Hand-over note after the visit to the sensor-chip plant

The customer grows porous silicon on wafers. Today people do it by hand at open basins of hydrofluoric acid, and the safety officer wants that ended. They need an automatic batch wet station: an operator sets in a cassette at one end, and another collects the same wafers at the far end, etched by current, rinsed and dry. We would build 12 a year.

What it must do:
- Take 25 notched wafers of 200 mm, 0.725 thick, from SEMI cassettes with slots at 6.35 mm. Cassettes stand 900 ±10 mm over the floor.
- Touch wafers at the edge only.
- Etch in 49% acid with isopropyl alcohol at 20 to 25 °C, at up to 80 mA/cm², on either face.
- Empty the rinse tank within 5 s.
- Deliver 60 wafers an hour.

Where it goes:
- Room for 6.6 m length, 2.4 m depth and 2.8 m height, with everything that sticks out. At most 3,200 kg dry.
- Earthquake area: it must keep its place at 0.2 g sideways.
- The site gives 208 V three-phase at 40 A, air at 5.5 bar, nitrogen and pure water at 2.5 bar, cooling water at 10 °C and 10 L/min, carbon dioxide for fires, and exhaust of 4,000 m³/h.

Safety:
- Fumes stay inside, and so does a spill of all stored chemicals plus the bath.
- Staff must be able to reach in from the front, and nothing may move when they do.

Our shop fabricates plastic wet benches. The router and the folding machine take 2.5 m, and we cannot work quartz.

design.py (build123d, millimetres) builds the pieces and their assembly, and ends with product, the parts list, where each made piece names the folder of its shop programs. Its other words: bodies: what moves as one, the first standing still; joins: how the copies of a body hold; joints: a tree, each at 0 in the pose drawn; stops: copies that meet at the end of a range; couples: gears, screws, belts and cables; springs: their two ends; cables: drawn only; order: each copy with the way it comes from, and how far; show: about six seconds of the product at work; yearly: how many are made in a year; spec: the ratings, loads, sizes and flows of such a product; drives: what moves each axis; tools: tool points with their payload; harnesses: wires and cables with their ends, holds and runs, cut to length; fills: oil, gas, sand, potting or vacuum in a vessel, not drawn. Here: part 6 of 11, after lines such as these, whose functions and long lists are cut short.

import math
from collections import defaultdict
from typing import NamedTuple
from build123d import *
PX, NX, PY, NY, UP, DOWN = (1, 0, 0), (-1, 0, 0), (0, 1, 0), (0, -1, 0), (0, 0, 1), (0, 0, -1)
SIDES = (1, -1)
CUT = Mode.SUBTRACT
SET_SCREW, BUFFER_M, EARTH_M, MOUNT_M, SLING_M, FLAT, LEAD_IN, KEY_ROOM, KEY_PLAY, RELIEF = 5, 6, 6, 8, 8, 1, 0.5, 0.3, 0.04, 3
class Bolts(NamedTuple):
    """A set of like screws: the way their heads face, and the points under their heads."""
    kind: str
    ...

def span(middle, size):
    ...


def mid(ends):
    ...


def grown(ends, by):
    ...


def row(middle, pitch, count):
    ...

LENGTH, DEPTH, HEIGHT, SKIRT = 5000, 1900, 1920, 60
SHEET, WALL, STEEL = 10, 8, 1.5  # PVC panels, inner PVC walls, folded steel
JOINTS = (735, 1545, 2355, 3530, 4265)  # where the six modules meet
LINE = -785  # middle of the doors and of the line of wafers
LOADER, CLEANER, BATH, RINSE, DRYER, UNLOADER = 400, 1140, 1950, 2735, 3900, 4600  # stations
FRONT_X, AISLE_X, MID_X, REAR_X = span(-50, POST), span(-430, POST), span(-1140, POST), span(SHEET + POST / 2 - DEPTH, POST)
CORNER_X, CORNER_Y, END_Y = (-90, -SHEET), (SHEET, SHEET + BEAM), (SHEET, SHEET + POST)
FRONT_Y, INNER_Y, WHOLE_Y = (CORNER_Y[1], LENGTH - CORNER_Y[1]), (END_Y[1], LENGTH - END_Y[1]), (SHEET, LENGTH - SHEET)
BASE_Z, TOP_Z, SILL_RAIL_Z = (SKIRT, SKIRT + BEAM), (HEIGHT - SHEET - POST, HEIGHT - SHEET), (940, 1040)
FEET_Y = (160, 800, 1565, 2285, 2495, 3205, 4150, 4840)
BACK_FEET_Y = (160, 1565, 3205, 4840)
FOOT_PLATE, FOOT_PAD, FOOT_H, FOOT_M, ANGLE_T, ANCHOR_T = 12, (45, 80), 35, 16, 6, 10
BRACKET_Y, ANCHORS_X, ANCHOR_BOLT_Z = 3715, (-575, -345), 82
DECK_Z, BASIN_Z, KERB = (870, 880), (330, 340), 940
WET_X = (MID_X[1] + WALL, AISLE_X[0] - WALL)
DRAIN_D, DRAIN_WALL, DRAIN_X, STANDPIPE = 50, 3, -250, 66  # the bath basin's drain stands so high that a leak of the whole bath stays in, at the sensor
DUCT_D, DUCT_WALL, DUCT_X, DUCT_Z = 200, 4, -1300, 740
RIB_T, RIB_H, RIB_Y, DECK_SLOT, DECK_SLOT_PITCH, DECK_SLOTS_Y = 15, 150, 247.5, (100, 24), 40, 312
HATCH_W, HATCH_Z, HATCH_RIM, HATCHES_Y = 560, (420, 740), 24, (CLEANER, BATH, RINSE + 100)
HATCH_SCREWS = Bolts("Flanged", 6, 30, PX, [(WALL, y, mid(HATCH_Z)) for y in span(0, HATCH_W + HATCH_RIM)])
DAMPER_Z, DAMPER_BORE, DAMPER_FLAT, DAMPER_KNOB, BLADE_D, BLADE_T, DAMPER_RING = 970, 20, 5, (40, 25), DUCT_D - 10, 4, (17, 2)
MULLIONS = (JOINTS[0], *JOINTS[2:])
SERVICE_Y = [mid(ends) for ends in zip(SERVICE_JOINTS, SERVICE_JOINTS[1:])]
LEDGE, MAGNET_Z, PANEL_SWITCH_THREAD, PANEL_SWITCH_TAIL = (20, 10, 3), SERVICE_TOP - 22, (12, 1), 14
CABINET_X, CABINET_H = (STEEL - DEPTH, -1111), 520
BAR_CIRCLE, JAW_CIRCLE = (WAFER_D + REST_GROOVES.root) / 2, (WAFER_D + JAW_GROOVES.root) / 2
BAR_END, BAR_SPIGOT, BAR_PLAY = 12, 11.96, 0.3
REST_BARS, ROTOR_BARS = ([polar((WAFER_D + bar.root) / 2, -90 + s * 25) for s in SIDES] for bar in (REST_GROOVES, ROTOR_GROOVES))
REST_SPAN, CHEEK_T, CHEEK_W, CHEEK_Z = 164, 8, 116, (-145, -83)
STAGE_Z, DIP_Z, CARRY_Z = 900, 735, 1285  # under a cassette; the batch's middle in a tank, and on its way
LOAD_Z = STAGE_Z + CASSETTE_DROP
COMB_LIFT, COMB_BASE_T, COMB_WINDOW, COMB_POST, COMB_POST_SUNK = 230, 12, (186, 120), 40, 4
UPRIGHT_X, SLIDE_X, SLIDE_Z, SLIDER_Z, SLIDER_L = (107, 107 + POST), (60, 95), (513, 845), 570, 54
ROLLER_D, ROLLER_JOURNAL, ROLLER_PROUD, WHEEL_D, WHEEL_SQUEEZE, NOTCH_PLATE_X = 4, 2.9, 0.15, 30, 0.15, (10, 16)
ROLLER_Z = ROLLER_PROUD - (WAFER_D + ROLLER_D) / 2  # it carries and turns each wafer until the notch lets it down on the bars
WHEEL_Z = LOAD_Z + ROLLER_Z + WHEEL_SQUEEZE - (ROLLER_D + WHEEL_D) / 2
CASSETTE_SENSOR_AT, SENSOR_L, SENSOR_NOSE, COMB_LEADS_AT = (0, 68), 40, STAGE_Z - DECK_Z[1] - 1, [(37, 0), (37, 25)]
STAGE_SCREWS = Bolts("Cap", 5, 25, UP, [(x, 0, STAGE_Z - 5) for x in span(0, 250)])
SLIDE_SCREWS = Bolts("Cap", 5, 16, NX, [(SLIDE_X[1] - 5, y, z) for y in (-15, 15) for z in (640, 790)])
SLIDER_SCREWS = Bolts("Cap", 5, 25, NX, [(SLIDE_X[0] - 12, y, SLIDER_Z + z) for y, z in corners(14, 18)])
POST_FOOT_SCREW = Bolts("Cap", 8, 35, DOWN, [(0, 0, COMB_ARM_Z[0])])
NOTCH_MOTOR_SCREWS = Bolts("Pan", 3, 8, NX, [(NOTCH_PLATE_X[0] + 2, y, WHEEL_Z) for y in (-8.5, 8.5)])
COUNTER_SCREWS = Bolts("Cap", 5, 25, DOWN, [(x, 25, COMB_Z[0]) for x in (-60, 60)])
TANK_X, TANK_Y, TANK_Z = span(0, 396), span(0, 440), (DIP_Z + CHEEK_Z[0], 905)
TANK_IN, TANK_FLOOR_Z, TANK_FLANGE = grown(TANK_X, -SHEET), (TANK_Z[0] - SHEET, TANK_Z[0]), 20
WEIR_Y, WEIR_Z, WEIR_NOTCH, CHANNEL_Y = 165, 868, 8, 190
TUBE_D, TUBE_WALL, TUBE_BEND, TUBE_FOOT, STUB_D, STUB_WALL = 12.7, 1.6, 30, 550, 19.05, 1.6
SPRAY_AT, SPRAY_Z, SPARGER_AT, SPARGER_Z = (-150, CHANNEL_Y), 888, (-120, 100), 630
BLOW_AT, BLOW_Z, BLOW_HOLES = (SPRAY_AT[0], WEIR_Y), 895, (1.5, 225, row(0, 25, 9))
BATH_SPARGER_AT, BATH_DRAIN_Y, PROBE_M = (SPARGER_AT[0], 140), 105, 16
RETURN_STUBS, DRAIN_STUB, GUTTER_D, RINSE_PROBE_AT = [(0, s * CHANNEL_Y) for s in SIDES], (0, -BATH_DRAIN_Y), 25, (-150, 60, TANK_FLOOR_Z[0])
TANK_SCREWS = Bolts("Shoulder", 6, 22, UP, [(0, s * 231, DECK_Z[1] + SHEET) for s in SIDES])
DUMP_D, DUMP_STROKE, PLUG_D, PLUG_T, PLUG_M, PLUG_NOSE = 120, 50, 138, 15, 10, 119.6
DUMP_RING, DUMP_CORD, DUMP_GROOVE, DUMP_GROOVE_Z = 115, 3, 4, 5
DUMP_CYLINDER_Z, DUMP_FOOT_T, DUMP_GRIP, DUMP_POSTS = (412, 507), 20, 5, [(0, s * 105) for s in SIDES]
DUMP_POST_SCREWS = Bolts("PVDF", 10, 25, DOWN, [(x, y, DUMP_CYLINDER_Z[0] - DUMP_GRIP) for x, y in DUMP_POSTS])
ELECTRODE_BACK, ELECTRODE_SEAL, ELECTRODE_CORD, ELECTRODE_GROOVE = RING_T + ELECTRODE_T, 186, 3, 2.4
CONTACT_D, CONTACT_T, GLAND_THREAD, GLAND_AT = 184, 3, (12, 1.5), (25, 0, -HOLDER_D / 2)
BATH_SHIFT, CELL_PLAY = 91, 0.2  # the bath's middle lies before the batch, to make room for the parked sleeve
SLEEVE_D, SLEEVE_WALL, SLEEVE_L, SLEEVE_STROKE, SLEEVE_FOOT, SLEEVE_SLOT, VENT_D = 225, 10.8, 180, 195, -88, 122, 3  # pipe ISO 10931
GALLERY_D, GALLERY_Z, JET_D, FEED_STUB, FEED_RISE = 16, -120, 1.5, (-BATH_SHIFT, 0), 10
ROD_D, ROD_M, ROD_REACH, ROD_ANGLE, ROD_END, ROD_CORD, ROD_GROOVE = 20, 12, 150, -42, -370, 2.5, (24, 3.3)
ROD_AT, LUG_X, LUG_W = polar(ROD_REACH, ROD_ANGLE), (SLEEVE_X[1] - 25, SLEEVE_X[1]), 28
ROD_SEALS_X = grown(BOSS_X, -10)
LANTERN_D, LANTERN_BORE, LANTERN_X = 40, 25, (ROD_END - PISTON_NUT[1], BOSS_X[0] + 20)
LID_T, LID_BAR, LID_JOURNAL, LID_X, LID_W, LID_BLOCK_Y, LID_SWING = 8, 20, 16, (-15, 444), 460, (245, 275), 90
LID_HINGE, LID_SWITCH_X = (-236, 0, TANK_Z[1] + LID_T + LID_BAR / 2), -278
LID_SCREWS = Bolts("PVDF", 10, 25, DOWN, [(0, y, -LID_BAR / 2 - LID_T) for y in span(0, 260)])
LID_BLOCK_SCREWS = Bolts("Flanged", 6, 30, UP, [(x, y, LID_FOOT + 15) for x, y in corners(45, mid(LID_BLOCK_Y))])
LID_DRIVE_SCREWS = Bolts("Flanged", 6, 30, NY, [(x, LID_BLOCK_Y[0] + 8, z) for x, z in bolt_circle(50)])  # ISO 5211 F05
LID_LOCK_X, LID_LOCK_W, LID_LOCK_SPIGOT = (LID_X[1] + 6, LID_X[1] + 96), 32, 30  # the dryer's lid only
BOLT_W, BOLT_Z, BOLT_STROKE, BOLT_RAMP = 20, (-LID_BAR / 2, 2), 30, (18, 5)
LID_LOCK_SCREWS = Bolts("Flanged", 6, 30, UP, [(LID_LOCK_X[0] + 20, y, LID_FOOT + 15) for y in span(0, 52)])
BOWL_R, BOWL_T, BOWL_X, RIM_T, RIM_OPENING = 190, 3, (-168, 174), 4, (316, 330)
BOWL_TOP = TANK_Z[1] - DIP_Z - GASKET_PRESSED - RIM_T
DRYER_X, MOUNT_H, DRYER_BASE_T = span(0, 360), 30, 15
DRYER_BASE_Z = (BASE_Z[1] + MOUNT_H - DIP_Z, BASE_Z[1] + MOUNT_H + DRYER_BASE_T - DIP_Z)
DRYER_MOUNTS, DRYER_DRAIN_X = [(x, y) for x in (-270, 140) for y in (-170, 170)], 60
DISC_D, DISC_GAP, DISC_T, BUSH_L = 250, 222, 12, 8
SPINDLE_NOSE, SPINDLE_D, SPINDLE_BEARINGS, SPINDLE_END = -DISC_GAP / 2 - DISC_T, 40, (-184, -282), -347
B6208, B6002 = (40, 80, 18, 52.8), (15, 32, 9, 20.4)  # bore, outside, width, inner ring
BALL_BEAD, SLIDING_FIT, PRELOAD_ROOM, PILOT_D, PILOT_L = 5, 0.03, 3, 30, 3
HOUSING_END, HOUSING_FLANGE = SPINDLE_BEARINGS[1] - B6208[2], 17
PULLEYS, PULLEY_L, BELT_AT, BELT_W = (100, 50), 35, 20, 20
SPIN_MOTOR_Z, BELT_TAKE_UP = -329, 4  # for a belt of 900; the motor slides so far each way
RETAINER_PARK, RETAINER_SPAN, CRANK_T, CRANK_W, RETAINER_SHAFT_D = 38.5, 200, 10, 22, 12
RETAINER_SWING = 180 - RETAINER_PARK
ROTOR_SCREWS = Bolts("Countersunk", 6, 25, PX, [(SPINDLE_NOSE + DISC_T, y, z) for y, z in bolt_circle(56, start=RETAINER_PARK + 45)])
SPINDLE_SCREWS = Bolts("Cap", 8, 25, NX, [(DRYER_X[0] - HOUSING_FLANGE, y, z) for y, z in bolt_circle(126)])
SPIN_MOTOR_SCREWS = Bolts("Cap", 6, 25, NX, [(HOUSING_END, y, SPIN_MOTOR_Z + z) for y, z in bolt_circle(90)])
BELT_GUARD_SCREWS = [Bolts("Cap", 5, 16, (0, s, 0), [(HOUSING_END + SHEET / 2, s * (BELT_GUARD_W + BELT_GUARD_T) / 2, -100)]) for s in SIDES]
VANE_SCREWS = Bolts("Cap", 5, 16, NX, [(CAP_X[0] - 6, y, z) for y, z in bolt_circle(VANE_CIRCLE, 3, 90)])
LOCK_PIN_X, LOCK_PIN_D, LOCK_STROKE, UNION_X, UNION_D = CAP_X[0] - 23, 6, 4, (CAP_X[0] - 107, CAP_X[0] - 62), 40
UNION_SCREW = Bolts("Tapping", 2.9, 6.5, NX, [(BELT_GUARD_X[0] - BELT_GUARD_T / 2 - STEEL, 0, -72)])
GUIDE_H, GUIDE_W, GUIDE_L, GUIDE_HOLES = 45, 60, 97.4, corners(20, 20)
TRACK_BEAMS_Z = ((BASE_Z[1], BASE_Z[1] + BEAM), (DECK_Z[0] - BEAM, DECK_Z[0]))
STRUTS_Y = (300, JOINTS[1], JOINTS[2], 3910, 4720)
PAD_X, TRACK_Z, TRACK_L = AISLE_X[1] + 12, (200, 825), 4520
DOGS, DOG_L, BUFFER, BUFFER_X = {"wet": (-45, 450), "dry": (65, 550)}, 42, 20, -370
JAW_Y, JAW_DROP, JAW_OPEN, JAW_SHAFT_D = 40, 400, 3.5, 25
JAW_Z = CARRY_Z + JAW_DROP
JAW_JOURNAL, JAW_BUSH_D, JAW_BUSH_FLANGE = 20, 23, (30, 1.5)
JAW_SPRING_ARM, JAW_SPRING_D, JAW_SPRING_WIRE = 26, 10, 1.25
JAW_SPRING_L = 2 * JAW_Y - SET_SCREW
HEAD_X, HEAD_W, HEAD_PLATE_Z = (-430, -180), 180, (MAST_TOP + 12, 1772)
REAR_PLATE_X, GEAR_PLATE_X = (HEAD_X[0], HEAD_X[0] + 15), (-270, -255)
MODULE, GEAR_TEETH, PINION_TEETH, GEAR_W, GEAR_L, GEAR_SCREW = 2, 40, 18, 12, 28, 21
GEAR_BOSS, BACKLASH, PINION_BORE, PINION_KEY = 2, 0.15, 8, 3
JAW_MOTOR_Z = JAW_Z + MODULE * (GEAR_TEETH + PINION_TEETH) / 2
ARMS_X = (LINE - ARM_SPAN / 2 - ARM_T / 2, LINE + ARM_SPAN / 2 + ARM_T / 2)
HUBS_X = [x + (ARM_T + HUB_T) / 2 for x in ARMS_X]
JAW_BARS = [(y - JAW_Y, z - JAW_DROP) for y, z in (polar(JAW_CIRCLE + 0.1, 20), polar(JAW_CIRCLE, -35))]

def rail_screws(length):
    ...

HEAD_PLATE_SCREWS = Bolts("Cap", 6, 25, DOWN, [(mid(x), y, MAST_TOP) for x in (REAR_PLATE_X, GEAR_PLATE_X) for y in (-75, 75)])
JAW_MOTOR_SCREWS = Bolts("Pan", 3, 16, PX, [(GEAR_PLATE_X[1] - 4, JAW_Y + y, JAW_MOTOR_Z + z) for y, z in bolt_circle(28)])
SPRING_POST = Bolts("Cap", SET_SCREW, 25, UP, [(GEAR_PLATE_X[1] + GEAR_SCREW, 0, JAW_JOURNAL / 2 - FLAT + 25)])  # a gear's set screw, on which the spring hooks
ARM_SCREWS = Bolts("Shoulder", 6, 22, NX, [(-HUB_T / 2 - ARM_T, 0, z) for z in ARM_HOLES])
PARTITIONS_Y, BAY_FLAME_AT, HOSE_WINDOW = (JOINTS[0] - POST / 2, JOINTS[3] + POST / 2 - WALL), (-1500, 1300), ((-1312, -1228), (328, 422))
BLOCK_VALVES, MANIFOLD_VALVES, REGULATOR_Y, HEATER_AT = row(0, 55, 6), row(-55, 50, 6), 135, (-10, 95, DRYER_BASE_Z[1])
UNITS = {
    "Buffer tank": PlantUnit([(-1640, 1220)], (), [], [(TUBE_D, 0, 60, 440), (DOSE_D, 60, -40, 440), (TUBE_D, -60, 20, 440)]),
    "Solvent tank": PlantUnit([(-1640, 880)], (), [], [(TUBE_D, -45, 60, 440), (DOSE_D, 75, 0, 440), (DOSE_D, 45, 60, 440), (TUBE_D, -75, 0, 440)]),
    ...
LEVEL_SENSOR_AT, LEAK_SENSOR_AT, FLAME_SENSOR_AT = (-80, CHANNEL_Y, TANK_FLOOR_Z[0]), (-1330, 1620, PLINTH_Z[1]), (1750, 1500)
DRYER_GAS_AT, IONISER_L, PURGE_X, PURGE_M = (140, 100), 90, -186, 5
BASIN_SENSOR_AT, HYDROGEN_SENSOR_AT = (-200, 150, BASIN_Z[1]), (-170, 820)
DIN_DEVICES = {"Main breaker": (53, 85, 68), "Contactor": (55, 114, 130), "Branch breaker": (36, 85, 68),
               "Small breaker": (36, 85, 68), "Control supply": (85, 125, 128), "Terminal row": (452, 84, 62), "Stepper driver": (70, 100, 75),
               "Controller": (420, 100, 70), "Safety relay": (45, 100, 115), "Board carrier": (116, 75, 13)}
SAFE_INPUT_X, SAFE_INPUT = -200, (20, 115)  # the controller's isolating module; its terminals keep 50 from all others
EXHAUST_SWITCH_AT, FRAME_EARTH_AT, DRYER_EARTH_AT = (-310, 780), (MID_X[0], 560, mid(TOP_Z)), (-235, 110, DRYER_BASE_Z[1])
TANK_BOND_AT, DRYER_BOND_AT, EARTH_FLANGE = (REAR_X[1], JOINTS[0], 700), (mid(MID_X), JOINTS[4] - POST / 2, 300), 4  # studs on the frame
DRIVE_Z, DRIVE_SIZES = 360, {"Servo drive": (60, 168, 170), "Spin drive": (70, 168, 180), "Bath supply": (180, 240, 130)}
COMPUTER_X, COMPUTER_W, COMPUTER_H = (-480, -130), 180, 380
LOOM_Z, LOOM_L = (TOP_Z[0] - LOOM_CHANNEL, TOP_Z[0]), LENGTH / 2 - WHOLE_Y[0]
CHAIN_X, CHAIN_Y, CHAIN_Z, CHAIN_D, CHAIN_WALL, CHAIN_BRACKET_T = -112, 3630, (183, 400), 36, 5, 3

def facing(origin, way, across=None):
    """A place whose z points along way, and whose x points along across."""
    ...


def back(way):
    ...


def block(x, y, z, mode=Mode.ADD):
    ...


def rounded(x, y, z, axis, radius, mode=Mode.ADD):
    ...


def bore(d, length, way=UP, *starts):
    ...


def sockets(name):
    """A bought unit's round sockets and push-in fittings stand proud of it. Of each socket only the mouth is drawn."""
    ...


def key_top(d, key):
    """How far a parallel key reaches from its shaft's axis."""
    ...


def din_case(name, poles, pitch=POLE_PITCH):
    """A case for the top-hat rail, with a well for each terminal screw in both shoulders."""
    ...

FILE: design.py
def make_controller():
    """Processor, two signal modules and the isolating module, plugged together."""
    with BuildPart() as controller:
        (wide, deep), high = SAFE_INPUT, DIN_DEVICES["Controller"][1]
        add(din_case("Controller", 46, 6))
        block(span(SAFE_INPUT_X, wide), span(0, high), (deep / 3, deep))
        bore(4, 6, DOWN, *[(x, -0.39 * high, deep) for x in row(SAFE_INPUT_X, 6, 2)])
        sockets("Controller")
    return controller.part


def make_safety_relay():
    return din_case("Safety relay", 6, 6)


def drive_case(name):
    wide, high, deep = DRIVE_SIZES[name]
    with BuildPart() as case:
        block(span(0, wide), span(0, high), (0, 3))
        block(span(0, wide), span(0, high - 26), (0, deep))
        with Locations(*[(x, 0, 28) for x in row(0, 9, wide // 10)]):  # heat sink
            Box(6, high, 46, mode=CUT)
        bore(5, 3, UP, *[(0, y, 0) for y in span(0, high - 12)])
        sockets(name)
    return case.part


def make_servo_drive():
    return drive_case("Servo drive")


def make_spin_drive():
    return drive_case("Spin drive")


def make_bath_supply():
    return drive_case("Bath supply")


def make_computer():
    with BuildPart() as case:
        rounded(COMPUTER_X, span(0, COMPUTER_W), (0, COMPUTER_H), "X", 4)
        block(grown(COMPUTER_X, -2), span(0, COMPUTER_W - 4), (2, COMPUTER_H - 2), CUT)
        with Locations(*[(COMPUTER_X[0], 0, z) for z in row(250, 10, 8)]):
            Box(6, 100, 5, mode=CUT)
        sockets("Computer")
    return case.part


# ================================================================ where each copy goes, in the order of assembly
AT, BODIES, JOINS, FASTENERS = defaultdict(list), defaultdict(list, frame=[]), [], {}
AXES, STOPS, COUPLES, DRIVES, TOOLS, LINES, SPRINGS = [], [], [], [], [], [], []
ORDER, GLANDS, EARTHS, WIRED = [], {}, {}, {}  # the glands and earth points by what they serve, and the copies after which ties and plugs go on
BENCHES = [ORDER]
HERE, FAR_END, TURNED = Location(), Pos(0, LENGTH, 0), Rot(0, 0, 180)


def lay(name, place=HERE, body="frame", **joins):
    """One more copy of a piece, with the copies that it is joined to."""
    AT[name].append(place)
    copy = f"{name}-{len(AT[name])}"
    if body != "frame":
        BODIES[body].append(copy)
    JOINS.extend([copy, other, how] for how, others in joins.items() for other in others)
    return copy


def step(copies, way=UP, travel=100, **more):
    straight = BENCHES[-1] and not {"path", "in_place"} & set(more)
    BENCHES[-1].append({"put": list(copies), **({"from": list(way), "travel": travel} if straight else {}), **more})
    return copies


def last_put():
    return BENCHES[-1][-1]["put"][-1]


def put(name, place=HERE, way=UP, travel=100, body="frame", **joins):
    return step([lay(name, place, body, **joins)], way, travel)[0]


class Aside:
    """What is built on the bench, and then brought in as one."""

    def __init__(self, name, way=UP, travel=100, **more):
        self.name, self.way, self.travel, self.more = name, way, travel, more

    def __enter__(self):
        BENCHES.append([])

    def __exit__(self, *error):
        steps = BENCHES.pop()
        BENCHES[-1].append({"group": self.name, "steps": steps})
        step([f"@{self.name}"], self.way, self.travel, **self.more)


def point(place, at=(0, 0, 0)):
    return [round(v, 3) for v in (place * Pos(at)).position]


def heading(place, way=UP):
    return [round(a - b, 3) for a, b in zip((place * Pos(way)).position, place.position)]


def fasten(bolts, datum=HERE, body="frame", travel=None, **more):
    size = f"{'' if bolts.kind == 'Tapping' else 'M'}{bolts.d}x{bolts.length}"
    name = f"{bolts.kind} screw {size}"
    FASTENERS[name] = (bolts, size)
    step([lay(name, datum * facing(seat, bolts.out), body) for seat in bolts.seats], heading(datum, bolts.out), travel or bolts.length + 5, **more)


def fit_gland(kind, place, *further):
    return step([lay(kind, place)], path=[[60 * v for v in heading(place)], *further])[0]


def fit_earth_stud(name, place, host):
    EARTHS[name] = put("Earth stud", place, heading(place), 20, weld=[host])


def fasten_singly(bolts, datum=HERE, body="frame"):
    for seat in bolts.seats:
        fasten(bolts._replace(seats=[seat]), datum, body)


def lay_rail(name, rail, length, body, carriages):
    """carriages: each one's place along the rail, and its body. They are slid off the holes that they cover."""
    guides = step([lay(f"{name} rail", rail, body), *[lay("Guide block", rail * Pos(x, 0, 0), on) for x, on in carriages]], heading(rail))[1:]
    screws, clear = rail_screws(length), GUIDE_L / 2 + 10
    covered = {seat: seat[0] - x - math.copysign(clear, seat[0]) for seat in screws.seats for x, on in carriages if abs(x - seat[0]) < clear}
    fasten(screws._replace(seats=[seat for seat in screws.seats if seat not in covered]), rail, body, 60)
    for seat, slid in covered.items():
        fasten(screws._replace(seats=[seat]), rail, body, 60, aside={guide: heading(rail, (slid, 0, 0)) for guide in guides})


def fit_set_screw(hub, shaft, at, body):
    """It lies along the hub's x, with its tip on the shaft. Like every screw on a turning part, it goes in with thread locker."""
    put("Set screw", hub * facing((shaft / 2 + 8, 0, at), PX), heading(hub, PX), 40, body)


def at_far_end(bolts):
    x, y, z = bolts.out
    return bolts._replace(out=(x, -y, z), seats=[(a, LENGTH - b, c) for a, b, c in bolts.seats])


def axis(name, kind, on, at, way, ends=None, **more):
    """A joint; the body that it moves has its name."""
    AXES.append({"name": name, "type": kind, "on": on, "moves": name, "at": list(at), "axis": list(way), **({"range": list(ends)} if ends else {}), **more})


def stop(joint, at, *between):
    STOPS.append({"joint": joint, "at": at, "between": list(between)})


def drive(joint, by, rated, peak, speed, brake=False):
    DRIVES.append({"joint": joint, "by": list(by), "rated": rated, "peak": peak, "speed": speed, "brake": brake})


def line(d, finish, points, bend=3):
    """A run from corner to corner; a corner that moves is given as (body, point)."""
    points = [p for p, before in zip(points, (None, *points)) if p != before]
    bodies, spots = zip(*[(p[0], Vector(*p[1])) if isinstance(p[0], str) else ("frame", Vector(*p)) for p in points])
    runs = [b - a for a, b in zip(spots, spots[1:])]
    through = [(bodies[0], spots[0], runs[0])]
    for body, spot, before, after in zip(bodies[1:], spots[1:], runs, runs[1:]):
        reach = min(bend * d, 0.48 * before.length, 0.48 * after.length)
        through += [(body, spot - before.normalized() * reach, before), (body, spot + after.normalized() * reach, after)]
    through.append((bodies[-1], spots[-1], runs[-1]))
    LINES.append({"d": d, "finish": finish, "through": [[body, [round(v, 1) for v in at], [round(v, 3) for v in way.normalized()]] for body, at, way in through]})


def hose(d, *points, finish="white plastic"):
    line(d, finish, points)


def station(y, z=0):
    return Pos(LINE, y, z)


def turned_over(z):
    return Pos(0, 0, sum(z)) * Rot(180, 0, 0)


def tank_place(y):
    return station(y) * Pos(BATH_SHIFT * (y == BATH), 0, 0)


def weld_frame():
    f = {}
    rows = [Pos(mid(x), 0, 0) for x in (FRONT_X, MID_X, REAR_X)]
    front, middle, rear = f["base"] = step([lay(f"{name} base beam", place) for name, place in zip(("Front", "Rear", "Rear"), rows)])
    ends = (("Loader", HERE), ("Unloader", FAR_END))
    bays = (mid(END_Y), *JOINTS, LENGTH - mid(END_Y))
    corner = f["corner"] = step([lay(f"{name} corner post", place, weld=[front]) for name, place in ends], UP, 150)
    end = step([lay("End bearer", place, weld=[middle, corner[k]]) for k, place in enumerate((HERE, FAR_END * turned_over(BASE_Z)))], DOWN, 150)
    f["bearers"] = step([lay("Base bearer", Pos(0, y, 0), weld=[front, middle]) for y in (*JOINTS, LOADER, UNLOADER)], UP, 150)
    step([lay("Dryer bearer", Pos(0, DRYER + y, 0), weld=[front, middle]) for x, y in DRYER_MOUNTS[:2]], UP, 150)
    put("Floor channel", Pos(0, CHAIN_Y, 0), UP, 150, weld=[front, middle])
    f["rear bearers"] = step([lay("Rear bearer", Pos(0, y, 0), weld=[middle, rear]) for y in bays], UP, 150)
    soles = step([lay("Sole bar", Pos(0, y, SKIRT), weld=f["base"]) if y in BACK_FEET_Y else lay("Foot plate", Pos(mid(FRONT_X), y, SKIRT), weld=[front])
                  for y in FEET_Y], DOWN, 30)
    put("Floor bracket", Pos(-35, BRACKET_Y, 0), PX, weld=[front])
    f["ledge"] = put("Panel ledge", Pos(mid(FRONT_X) + FOOT_PAD[0] / 2 + LEDGE[0], LENGTH, SKIRT - LEDGE[2]) * TURNED, PX, weld=soles)

    def both_ends(x):
        return Pos(x, 0, 0), Pos(x, LENGTH, 0) * TURNED

    low_beam = put("Track beam", Pos(0, 0, TRACK_BEAMS_Z[0][0]), weld=f["bearers"])
    struts = step([lay("Track strut", Pos(0, y, 0), weld=[low_beam]) for y in STRUTS_Y])
    high_beam = put("Track beam", Pos(0, 0, TRACK_BEAMS_Z[1][0]), weld=struts)
    f["track"] = [low_beam, high_beam]
    door_posts = step([lay("End post", place, weld=[end[k], *f["track"]]) for k, place in enumerate(both_ends(mid(AISLE_X)))], PX)
    step([lay("Rail pad", facing((PAD_X, LENGTH / 2, z), PX, PY), weld=[beam]) for z, beam in zip(TRACK_Z, f["track"])], PX)
    put("Rack pad", HERE, PX, weld=[low_beam])
    f["stops"] = {"wet": (0, 3), "dry": (3, 4)}
    step([lay("Travel stop", Pos(0, STRUTS_Y[k], DOGS[robot][1]), weld=[struts[k]]) for robot in DOGS for k in f["stops"][robot]], PX)
    for y, bearer in zip((LOADER, UNLOADER), f["bearers"][-2:]):
        put("Slide pad", station(y), NX, weld=[put("Comb upright", station(y), weld=[bearer])])
    posts = []
    for x, beam in ((MID_X, middle), (REAR_X, rear)):
        near, far = [lay("End post", place, weld=[beam]) for place in both_ends(mid(x))]
        posts.append(step([near, *[lay("Post", Pos(mid(x), y, 0), weld=[beam]) for y in JOINTS], far]))
    f["posts"] = posts[0]
    for k, place in enumerate(both_ends(mid((MID_X[1], AISLE_X[0])))):
        put("Lintel", place, heading(place, NY), weld=[door_posts[k], posts[0][-k]])
    lower = step([lay("Lower front post", Pos(0, y, 0), weld=[front]) for y in MULLIONS])
    f["sill"] = put("Sill rail", HERE, PX, weld=lower + corner)
    f["mullions"] = step([lay("Upper front post", Pos(0, y, 0), weld=[f["sill"]]) for y in MULLIONS])
    top = f["top"] = step([lay(f"{name} top rail", place, weld=under)
                           for name, place, under in zip(("Front", "Middle", "Rear"), rows, (f["mullions"] + corner, *posts))])
    f["end rails"] = step([lay("End top rail", place, weld=[top[1], corner[k], door_posts[k]]) for k, place in enumerate((HERE, FAR_END * turned_over(TOP_Z)))])
    step([lay("Roof bearer", Pos(0, y, 0), weld=top[:2]) for y in JOINTS])
    bearers = step([lay("Rear roof bearer", Pos(0, y, 0), weld=top[1:]) for y in bays])
    for start, way in ((WHOLE_Y[0], NY), (LENGTH / 2, PY)):
        put("Loom channel", Pos(0, start, 0), way, LOOM_L, weld=[bearer for bearer, y in zip(bearers, bays) if start < y < start + LOOM_L])
    fit_earth_stud("tank bond", facing(TANK_BOND_AT, PX), posts[1][1])
    fit_earth_stud("dryer bond", facing(DRYER_BOND_AT, NY), posts[0][5])
    fasten(Bolts("Flanged", EARTH_M, 30, NX, [FRAME_EARTH_AT]))
    EARTHS["frame"] = last_put()
    step([lay("Panel switch", facing((FRONT_X[0], y, MAGNET_Z), NX, UP)) for y in SERVICE_Y], NX, 70)
    step([lay("Levelling foot", Pos(0, y, 0) * place) for place, feet in zip(rows, (FEET_Y, BACK_FEET_Y, BACK_FEET_Y)) for y in feet], DOWN, 90)
    WIRED["frame"] = last_put()
    return f


def line_plenum(f):
    """The PVC lining is bonded to the frame, and welded into one basin under each tank."""
    for y, bearer, way in ((FRONT_Y[0], 1, NY), (LENGTH / 2, 3, PY)):
        put("Aisle floor", Pos(0, y, BASE_Z[1]), way, 2600, glue=[f["bearers"][bearer]])
    for place, bearer in ((Pos(REAR_X[1] + MID_X[0], LENGTH, 0) * TURNED, 2), (HERE, 4)):
        put("Service floor", place, glue=[f["rear bearers"][bearer]])
    aisle = [put(name, Pos(AISLE_X[0], y, 0), NX, glue=f["track"]) for name, y in (("Aisle wall", INNER_Y[0]), ("Far aisle wall", LENGTH / 2))]
    put("Partition", Pos(0, PARTITIONS_Y[1], 0), PY, 1500, weld=["Service floor-2"], glue=[f["posts"][4]])
    build_dryer()
    upper = [step([lay("Back wall", place, glue=posts)], path=[[20, slid, 0], [0, 0, -400], [0, -2600, 0]])[0] for place, slid, posts in
             ((Pos(WET_X[0], LENGTH, 0) * TURNED, INNER_Y[0] - LENGTH / 2, f["posts"][4:6]), (Pos(MID_X[1], 0, 0), 0, f["posts"][1:4]))]
    wet = ((1, "Cleaner", CLEANER), (2, "Bath", BATH), (3, "Rinse", RINSE))
    walls = {k: put(f"{name} plenum wall", Pos(MID_X[1], y, 0), NY, y + 900, glue=f["posts"][k:k + 2]) for k, name, y in wet[::-1]}
    bulkheads = step([lay("Bulkhead", station(y), weld=[aisle[y > LENGTH / 2], *[walls[j] for j in (k, k + 1) if j in walls]]) for k, y in enumerate(JOINTS)],
                     path=[[0, 50, 0], [0, 0, 1800]])
    for k, name, y in wet:
        basin = put("Rinse basin" if y == RINSE else "Bath basin", station(y), UP, 650, weld=[walls[k], *bulkheads[k - 1:k + 1], aisle[y > LENGTH / 2]])
        foot = station(y) * Pos(DRAIN_X, 0, SKIRT + STANDPIPE * (y == BATH))
        put("Drain coupling", foot, DOWN, crimp=[put("Drain pipe", foot, UP, 900, weld=[basin])])
        if y == BATH:
            put("Leak sensor", station(y) * Pos(BASIN_SENSOR_AT), rests=[basin])
        if y != CLEANER:
            step([lay("Deck rib", station(y + s * RIB_Y), weld=[walls[k], aisle[y + s * RIB_Y > LENGTH / 2]]) for s in SIDES], UP, 200)
        with Aside(f"exhaust {k}", path=[[-75, 0, 0], [0, 0, 1900]]):
            riser = put("Exhaust riser", facing((DUCT_X, y, HEIGHT + CABINET_H), DOWN, PX))
            fit_damper(f"{name.lower()} damper", facing((DUCT_X, y, DAMPER_Z), PY, PX), riser)
            put("Exhaust branch", facing((WET_X[0], y, DUCT_Z), NX, UP), DOWN, 200, weld=[walls[k], riser])
    for name, y in (("loader", LOADER), ("unloader", UNLOADER)):
        fit_comb_slide(f"{name} comb", station(y))
    WIRED["bulkheads"], f["under deck"] = last_put(), {copy for one in ORDER for copy in one.get("put", ())}
    decks = (("End", station(LOADER)), ("Cleaner", station(CLEANER)), ("Bath", station(BATH)), ("Rinse", station(RINSE)),
             ("Dryer", station(DRYER)), ("End", station(UNLOADER) * turned_over(DECK_Z)))
    for k, (name, place) in enumerate(decks):
        ribs = [f"Deck rib-{n}" for n in {"Bath": (1, 2), "Rinse": (3, 4)}.get(name, ())]
        put(f"{name} deck", place, weld=[upper[k < 3], aisle[k > 2], *bulkheads[max(k - 1, 0):k + 1], *ribs])
    WIRED["decks"] = last_put()
    for y in HATCHES_Y:
        put("Plenum hatch", Pos(AISLE_X[0], y, 0), PX, 200)
        fasten(HATCH_SCREWS, Pos(AISLE_X[0], y, 0))


def fit_damper(name, here, riser):
    with Aside(name, NX, DUCT_D + 20):
        spindle = put("Damper spindle", here, body=name)
        seal = put("Damper seal", here * facing(((DUCT_WALL - DUCT_D) / 2, 0, 0), PX), PX, DUCT_D + 10, name)
    put("Damper blade", here * Pos(0, 0, DAMPER_FLAT), DOWN, 400, name, glue=[spindle])
    axis(name, "hinge", "frame", point(here), PX, holds_by=[seal, riser])


def fit_comb_slide(comb, here):
    slide = step([lay("Comb slide", here), lay("Comb slider", here, comb)], NX)
    fasten(SLIDE_SCREWS, here, travel=50)
    put("Comb arm", here, NX, body=comb)
    fasten(SLIDER_SCREWS, here, comb)
    axis(comb, "slide", "frame", point(here, (SLIDE_X[0], 0, SLIDER_Z)), UP, (0, COMB_LIFT))
    drive(comb, slide, 300, 450, 80, brake=True)


def weld_rest(here, floor, body="frame"):
    sides = [here * Pos(s * (REST_SPAN + CHEEK_T) / 2, 0, 0) for s in SIDES]
    with Aside(f"rest on {floor}"):
        cheek = put("Rest cheek", sides[0], body=body, weld=[floor])
        bars = step([lay("Rest bar", here * Pos(0, y, z), body, weld=[cheek]) for y, z in REST_BARS], NX, 30)
        put("Rest cheek", sides[1], NX, 30, body, weld=[floor, *bars])


def build_port(name, y):
    here, comb = station(y), f"{name} comb"
    with Aside(comb, UP, 400):
        base = put("Comb base", here, body=comb)
        put("Comb post", here, DOWN, body=comb, weld=[base])
        cheeks = [here * Pos(s * (REST_SPAN + CHEEK_T) / 2, 0, LOAD_Z) for s in SIDES]
        if name == "loader":
            put("Notch motor plate", here, body=comb, weld=[base])
            nose = here * facing((NOTCH_PLATE_X[1], 0, WHEEL_Z), NX)
            motor = step([lay("Notch motor", here, comb), lay("Notch motor shaft", nose, "notch drive")], PX)
            fasten(NOTCH_MOTOR_SCREWS, here, comb)
            wheel = put("Friction wheel", nose, NX, 30, "notch drive", press=[motor[1]])
        cheek = put("Rest cheek", cheeks[0], body=comb, weld=[base])
        bars = step([lay("Rest bar", here * Pos(0, a, LOAD_Z + z), comb, weld=[cheek]) for a, z in REST_BARS], NX, 30)
        if name == "loader":
            roller = put("Notch roller", here * Pos(0, 0, LOAD_Z + ROLLER_Z), NX, 30, "notch roller")
            axis("notch drive", "hinge", comb, point(here, (0, 0, WHEEL_Z)), PX)
            axis("notch roller", "hinge", comb, point(here, (0, 0, LOAD_Z + ROLLER_Z)), PX)
            COUPLES.append({"follows": "notch roller", "drive": "notch drive", "between": [roller, wheel], "friction": True})
            drive("notch drive", motor, 0.15, 0.4, 180)
            put("Wafer counter", here, NX, 200, comb)
            fasten(COUNTER_SCREWS, here, comb)
        put("Rest cheek", cheeks[1], NX, 30, comb, weld=[base, *bars])
    fasten(POST_FOOT_SCREW, here, comb)
    TOOLS.append({"on": bars[0], "at": point(here, (0, 0, LOAD_Z)), "payload_kg": 1.35})
    with Aside(f"{name} stage"):
        stage = put("Cassette stage", here)
        put("Key post", here, weld=[stage])
        put("Cassette sensor", here * Pos(*CASSETTE_SENSOR_AT, DECK_Z[1]), DOWN, 30)
    fasten(STAGE_SCREWS, here, travel=40)
    put("Cassette", station(y, LOAD_Z), rests=[stage])


def fit_electrode(number, here):
    inward = heading(here, NX)
    put("Electrode seal", here * facing((ELECTRODE_BACK + ELECTRODE_GROOVE - ELECTRODE_CORD / 2, 0, 0), PX), inward, 40)
    with Aside(f"electrode plate {number}", inward, 40):
        plate = put("Electrode", here)
        put("Electrode contact", here * facing((ELECTRODE_BACK, 0, 0), PX), back(inward), 30, glue=[plate])
    put("Electrode ring", here, inward, 30)
    put("Electrode gland", here * facing(GLAND_AT, DOWN), DOWN, 20)


def fit_cell():
    here, parked = station(BATH, DIP_Z), Pos(SLEEVE_STROKE, 0, 0)
    on_rod = here * Pos(0, *ROD_AT)
    nose = on_rod * facing((LANTERN_X[0], 0, 0), PX, UP)
    with Aside("cell bed", UP, 400):
        bed = put("Cell bed", here, rests=["Bath floor-1"])
        step([lay("Rest bar", here * Pos(0, y, z), weld=[bed]) for y, z in REST_BARS])
    with Aside("sleeve", UP, 400):
        sleeve = put("Cell sleeve", parked * here, body="sleeve")
        put("Sleeve lug", parked * on_rod * Rot(ROD_ANGLE, 0, 0), PY, body="sleeve", weld=[sleeve])
        step([lay("Rim seal", parked * here, "sleeve", snap=[sleeve])], in_place="opened")  # it goes in rolled up
    with Aside("sleeve drive", NX, 800):
        cylinder = step([lay("Sleeve cylinder", nose), lay("Sleeve piston", parked * nose, "sleeve")])
        put("Sleeve rod", parked * on_rod, PX, 30, "sleeve")
        put("Cylinder lantern", on_rod, PX, 700)
    axis("sleeve", "slide", "frame", point(nose), NX, (0, SLEEVE_STROKE))  # parked at 0; the controller shuts it only when the jaws are out
    drive("sleeve", cylinder, 225, 225, 50)


def hang_tank(name, y):
    here = tank_place(y)
    halves = (here, here * TURNED)
    kinds = {"Cleaner": (("Blow bar", BLOW_AT), ("Spray bar", SPRAY_AT)), "Bath": (("Sparger", BATH_SPARGER_AT),),
             "Rinse": (("Sparger", SPARGER_AT), ("Spray bar", SPRAY_AT))}[name]
    with Aside(f"{name.lower()} tank", UP, 600):
        floor = put(f"{name} floor", here)
        if name == "Rinse":
            weld_rest(station(y, DIP_Z), floor)
        tubes = [step([lay(kind, place * Pos(0, at[1], 0), weld=[floor]) for kind, at in kinds]) for place in halves]
        ends = [put(("Bath end", "Bath rear end")[k] if name == "Bath" else "Tank end", place * Pos(TANK_X[1] - SHEET / 2, 0, 0), heading(place, PX),
                    weld=[floor, *tubes[k]]) for k, place in enumerate(halves)]
        if name != "Cleaner":
            step([lay("Weir", place * Pos(0, WEIR_Y, 0), weld=[floor, *ends]) for place in halves], UP, 350)
        sides = step([lay("Tank side", place * Pos(0, TANK_Y[1] - SHEET / 2, 0), weld=[floor, *ends]) for place in halves], UP, 350)
        put("Tank flange", here, weld=ends + sides, rests=[f"{name} deck-1"])
        if name == "Bath":
            on_rod, seats = station(y, DIP_Z) * Pos(0, *ROD_AT), [place * Pos(TANK_IN[1], 0, DIP_Z) for place in halves]
            feet = [*((*at, TUBE_FOOT) for at in (*RETURN_STUBS, DRAIN_STUB)), (*FEED_STUB, TUBE_FOOT + FEED_RISE)]
            step([lay("Return stub", here * Pos(foot), weld=[floor]) for foot in feet], DOWN, 30)
            for seat, end in zip(seats, ends):
                put("Electrode holder", seat, heading(seat, PX), 30, weld=[end])
            put("Rod boss", on_rod, NX, 30, weld=ends[1:])
            for x in ROD_SEALS_X[::-1]:
                put("Rod seal", on_rod * facing((x, 0, 0), PX), NX, 60)
            for k, seat in enumerate(seats):
                fit_electrode(k + 1, seat)
            put("Temperature probe", halves[1] * Pos(LEVEL_SENSOR_AT), DOWN)
        if name == "Rinse":
            fit_dump_valve(here, floor)
            put("Resistivity probe", halves[1] * Pos(RINSE_PROBE_AT), DOWN, 70)
        if name != "Cleaner":
            put("Level sensor", here * Pos(LEVEL_SENSOR_AT if name == "Bath" else RINSE_PROBE_AT), DOWN)
    if name != "Cleaner":
        fasten(TANK_SCREWS, here)


def fit_dump_valve(here, floor):
    seat = here * Pos(0, 0, TANK_FLOOR_Z[0])
    step([lay("Dump post", here * Pos(x, y, DUMP_CYLINDER_Z[0]), weld=[floor]) for x, y in DUMP_POSTS], DOWN)
    with Aside("dump valve", DOWN, 200):
        cylinder = step([lay("Dump cylinder", here), lay("Dump rod", seat * Pos(0, 0, -PLUG_T), "dump")])
        plug = put("Dump plug", seat, UP, 30, "dump")
        put("Dump seal", seat * Pos(0, 0, DUMP_GROOVE_Z), UP, 20, "dump")
    fasten(DUMP_POST_SCREWS, here)
    axis("dump", "slide", "frame", point(seat), DOWN, (0, DUMP_STROKE))
    stop("dump", 0, plug, floor)
    drive("dump", cylinder, 970, 970, 150)

def hang_lid(lid, y, **first):
    here = tank_place(y) * Pos(LID_HINGE)
    with Aside(lid, path=[[0, 0, 100], [0, -45, 0], [0, 0, 1000]]):
        put("Lid block", here)
        actuator = step([lay("Lid actuator", here), lay("Lid actuator pinion", here, lid)], PY)
        fasten(LID_DRIVE_SCREWS, here, travel=45)
        put("Lid shaft", here, NY, body=lid)
        put("Lid block", here * TURNED, NY)
        put("Lid", here, DOWN, body=lid)
        fasten(LID_SCREWS, here, lid)
    fasten(LID_BLOCK_SCREWS, here)
    axis(lid, "hinge", "frame", point(here), NY, (0, LID_SWING), **first)
    drive(lid, actuator, 22, 24, 90)


def lock_dryer_lid():
    here = station(DRYER) * Pos(LID_HINGE)
    lock = step([lay("Lid lock", here), lay("Lid lock bolt", here, "lid bolt")])
    fasten(LID_LOCK_SCREWS, here)
    axis("lid bolt", "slide", "frame", point(here, (LID_LOCK_X[0], 0, mid(BOLT_Z))), PX, (0, BOLT_STROKE))
    drive("lid bolt", lock, 60, 60, 100)


def build_dryer():
    here = station(DRYER, DIP_Z)
    parked = here * Rot(RETAINER_PARK, 0, 0)

    def along(x, z=0, way=NX):
        return here * facing((x, 0, z), way, PY)

    step([lay("Dryer mount", here * Pos(x, y, DRYER_BASE_Z[0] - MOUNT_H)) for x, y in DRYER_MOUNTS])
    with Aside("dryer", path=[[0, 0, 200], [-1500, 0, 0]]):
        base = put("Dryer base", here)
        walls = step([lay("Dryer rear wall", here, weld=[base]), lay("Dryer front wall", here, weld=[base])])
        put("Spin motor plate", here, weld=[base])
        fit_earth_stud("dryer", here * Pos(DRYER_EARTH_AT), base)
        bowl = put("Dryer bowl", here, UP, 400, weld=walls)
        drain = put("Dryer drain", station(DRYER, SKIRT) * Pos(DRYER_DRAIN_X, 0, 0), DOWN, 400, weld=[bowl])
        rim = put("Dryer rim", here * Pos(0, 0, BOWL_TOP), weld=[bowl, *walls])
        with Aside("spindle", path=[[-67, 0, 0], [0, 0, 300]]):
            housing = put("Spindle housing", here)
            rings = [(lay("Spindle bearing inner", along(x), "spin"), lay("Spindle bearing outer", along(x), press=seat))
                     for x, seat in zip(SPINDLE_BEARINGS, ([housing], []))]
            step(rings[0], PX, 60)
            put("Spindle", here, PX, 220, "spin", press=[ring[0] for ring in rings])
            put("Spindle spacer", along(SPINDLE_BEARINGS[0] - B6208[2]), NX, 170, "spin")
            put("Wave spring", along(SPINDLE_BEARINGS[1], way=PX), NX)
            step(rings[1], NX)
        for s in SIDES:  # from the side, between the motor plate and the wall
            fasten(SPINDLE_SCREWS._replace(seats=[seat for seat in SPINDLE_SCREWS.seats if s * seat[1] > 0]), here, path=[[-30, 0, 0], [0, s * 300, 0]])
        with Aside("rotor", path=[[PILOT_L + 1, 0, 0], [0, 0, 350]]):
            disc = put("Rotor disc", here, body="spin")
            bars = step([lay("Rotor bar", here * Pos(0, y, z), "spin", weld=[disc]) for y, z in ROTOR_BARS], PX, 30)
            front = put("Rotor disc", here * TURNED, PX, 30, "spin", weld=bars)
            for s, seat in ((-1, disc), (1, front)):
                put("Retainer bush", along(s * DISC_GAP / 2, way=(-s, 0, 0)), (-s, 0, 0), 30, "spin", press=[seat])
            with Aside("retainer", PY, 250):
                bar = put("Retainer bar", parked * Pos(0, 0, -BAR_CIRCLE - BAR_PLAY), body="retainer")
                cranks = [parked * Pos(s * (RETAINER_SPAN + CRANK_T) / 2, 0, 0) for s in SIDES]
                for s, place in zip(SIDES, cranks):
                    put("Retainer crank", place, (s, 0, 0), 30, "retainer", weld=[bar])
            put("Retainer pin", parked, PX, 40, "retainer")
        fasten(ROTOR_SCREWS, here, "spin", 40)
        put("Retainer shaft", parked, NX, 260, "retainer")
        step([lay("Set screw", place * Pos(0, 0, 13), "retainer") for place in cranks], heading(parked), 15)
        flange = along(HOUSING_END + SHEET, SPIN_MOTOR_Z)
        motor = step([lay("Spin motor", flange), lay("Spin motor shaft", flange, "spin motor")], path=[[175, 0, 0], [0, 400, 0]])
        fasten(SPIN_MOTOR_SCREWS, here)
        big = put("Spindle pulley", along(HOUSING_END), NX, body="spin")
        small = put("Motor pulley", along(HOUSING_END, SPIN_MOTOR_Z), NX, 50, "spin motor")
        fit_set_screw(along(HOUSING_END), SPINDLE_D - 2 * FLAT, BELT_AT, "spin")
        fit_set_screw(along(HOUSING_END, SPIN_MOTOR_Z), 19, BELT_AT, "spin motor")
        belt = step([lay("Spin belt", here)], in_place="wound")[0]  # it is slid on together with the motor's pulley
        put("Spindle cap", here, NX, 60, "spin")
        put("Gas heater", here * Pos(HEATER_AT), PY, 200)
        fasten(UNITS["Gas heater"].screws, here * Pos(HEATER_AT))
        put("Ioniser", here * facing((DRYER_X[0], *DRYER_GAS_AT), NX, PY), NX, 30)
        put("Dryer gasket", here * Pos(0, 0, BOWL_TOP + RIM_T), glue=[rim])
    for x, y in DRYER_MOUNTS:
        step([lay("Mount nut", here * Pos(x, y, DRYER_BASE_Z[1]))], path=[[0, 0, 30], [0, y / 2, 0], [0, 0, 1800]])
    put("Drain coupling", AT["Dryer drain"][0], DOWN, crimp=[drain])
    put("Belt guard", here, NX, 220)
    for screws in BELT_GUARD_SCREWS:
        fasten(screws, here, path=[[0, 40 * screws.out[1], 0], [-1000, 0, 0]])
    vane = step([lay("Vane actuator", here, "spin"), lay("Vane actuator hub", parked, "retainer"),
                 lay("Vane lock pin", here, "retainer lock"), lay("Vane union", here)], NX, 40)
    fasten(VANE_SCREWS, here, "spin")
    fasten(UNION_SCREW, here)
    axis("spin", "hinge", "frame", point(here), PX)
    axis("spin motor", "hinge", "frame", point(flange), PX)
    axis("retainer", "hinge", "spin", point(here), PX, (0, RETAINER_SWING))
    COUPLES.append({"follows": "spin motor", "drive": "spin", "between": [small, big], "belt": belt})
    drive("spin", motor, 4.7, 14, 6000)
    drive("retainer", vane[:2], 2, 2, 140, brake=True)
    axis("retainer lock", "slide", "spin", point(here, (LOCK_PIN_X, 0, 0)), UP, (0, LOCK_STROKE), after={"retainer": RETAINER_SWING})
    drive("retainer lock", vane[::2], 15, 15, 40)


def weld_jaw(name, here, s):
    shaft = here * Pos(0, s * JAW_Y, JAW_Z)
    arms = [shaft * facing((x, 0, 0), (s, 0, 0), (0, s, 0)) for x in ARMS_X]
    with Aside(name, (0, s, 0)):
        arm = put("Jaw arm", arms[0], body=name)
        bars = step([lay("Jaw bar", shaft * Pos(LINE, s * y, z), name, weld=[arm]) for y, z in JAW_BARS], PX, 30)
        put("Jaw arm", arms[1], PX, 30, name, weld=bars)
    for x in HUBS_X:
        fasten(ARM_SCREWS, shaft * Pos(x, 0, 0), name, path=[[-25, 0, 0], [0, s * 60, 0], [0, 0, 600]])
    return bars[1]


def build_head(robot, here, lift):
    jaws, pinion_body = (f"{robot} jaws", f"{robot} second jaw"), f"{robot} jaw motor"
    with Aside(f"{robot} gear plate"):
        gear_plate = put("Head gear plate", here, body=lift)
        flange = here * facing((GEAR_PLATE_X[0], JAW_Y, JAW_MOTOR_Z), PX, PY)
        motor = step([lay("Jaw motor", flange, lift), lay("Jaw motor shaft", flange, pinion_body)], NX)
        fasten(JAW_MOTOR_SCREWS, here, lift, 25)
    rear_plate = put("Head rear plate", here, body=lift)
    fasten(HEAD_PLATE_SCREWS, here, lift)
    pinion = put("Jaw pinion", flange * Pos(0, 0, GEAR_PLATE_X[1] - GEAR_PLATE_X[0]), PX, 40, pinion_body)
    put("Set screw", here * Pos(GEAR_PLATE_X[1] + GEAR_SCREW, JAW_Y, JAW_MOTOR_Z + key_top(PINION_BORE, PINION_KEY) + 8), UP, 20, pinion_body)
    gears = []
    for s, jaw in zip(SIDES, jaws):
        shaft = here * Pos(0, s * JAW_Y, JAW_Z)
        for x, way, plate in ((REAR_PLATE_X[0], PX, rear_plate), (GEAR_PLATE_X[1], NX, gear_plate)):
            put("Jaw bush", shaft * facing((x, 0, 0), way) * Pos(0, 0, JAW_BUSH_FLANGE[1] + 0.05), back(way), 30, lift, press=[plate])
        with Aside(f"{jaw} shaft", NX, 220):
            bar = put("Jaw shaft", shaft, body=jaw)
            for x in HUBS_X[::-1]:
                put("Arm hub", shaft * Pos(x, 0, 0), NX, 250, jaw, weld=[bar])
        with Aside(f"{jaw} gear", PX, 40):
            gears.append(put("Jaw gear", shaft * facing((GEAR_PLATE_X[1], 0, 0), PX, PY), PX, 40, jaw))
            fasten(SPRING_POST, shaft, jaw)
        axis(jaw, "hinge", lift, point(shaft, (HEAD_X[0], 0, 0)), PX, sorted((0, s * JAW_OPEN)))
    hooks = [point(here, (GEAR_PLATE_X[1] + GEAR_SCREW, s * JAW_SPRING_L / 2, JAW_Z + JAW_SPRING_ARM)) for s in SIDES]
    SPRINGS.append({"copy": put("Jaw spring", facing(hooks[0], NY), PX, body=lift), "from": [jaws[0], hooks[0]], "to": [jaws[1], hooks[1]]})
    axis(pinion_body, "hinge", lift, point(flange), PX)
    COUPLES.append({"follows": jaws[1], "drive": jaws[0], "ratio": -1, "between": gears[::-1]})
    COUPLES.append({"follows": pinion_body, "drive": jaws[0], "ratio": -GEAR_TEETH / PINION_TEETH, "between": [pinion, gears[0]]})
    drive(jaws[0], motor, 12, 18, 10, brake=True)  # a full batch spreads the two jaws with 8 N m, and the spring with 1.5
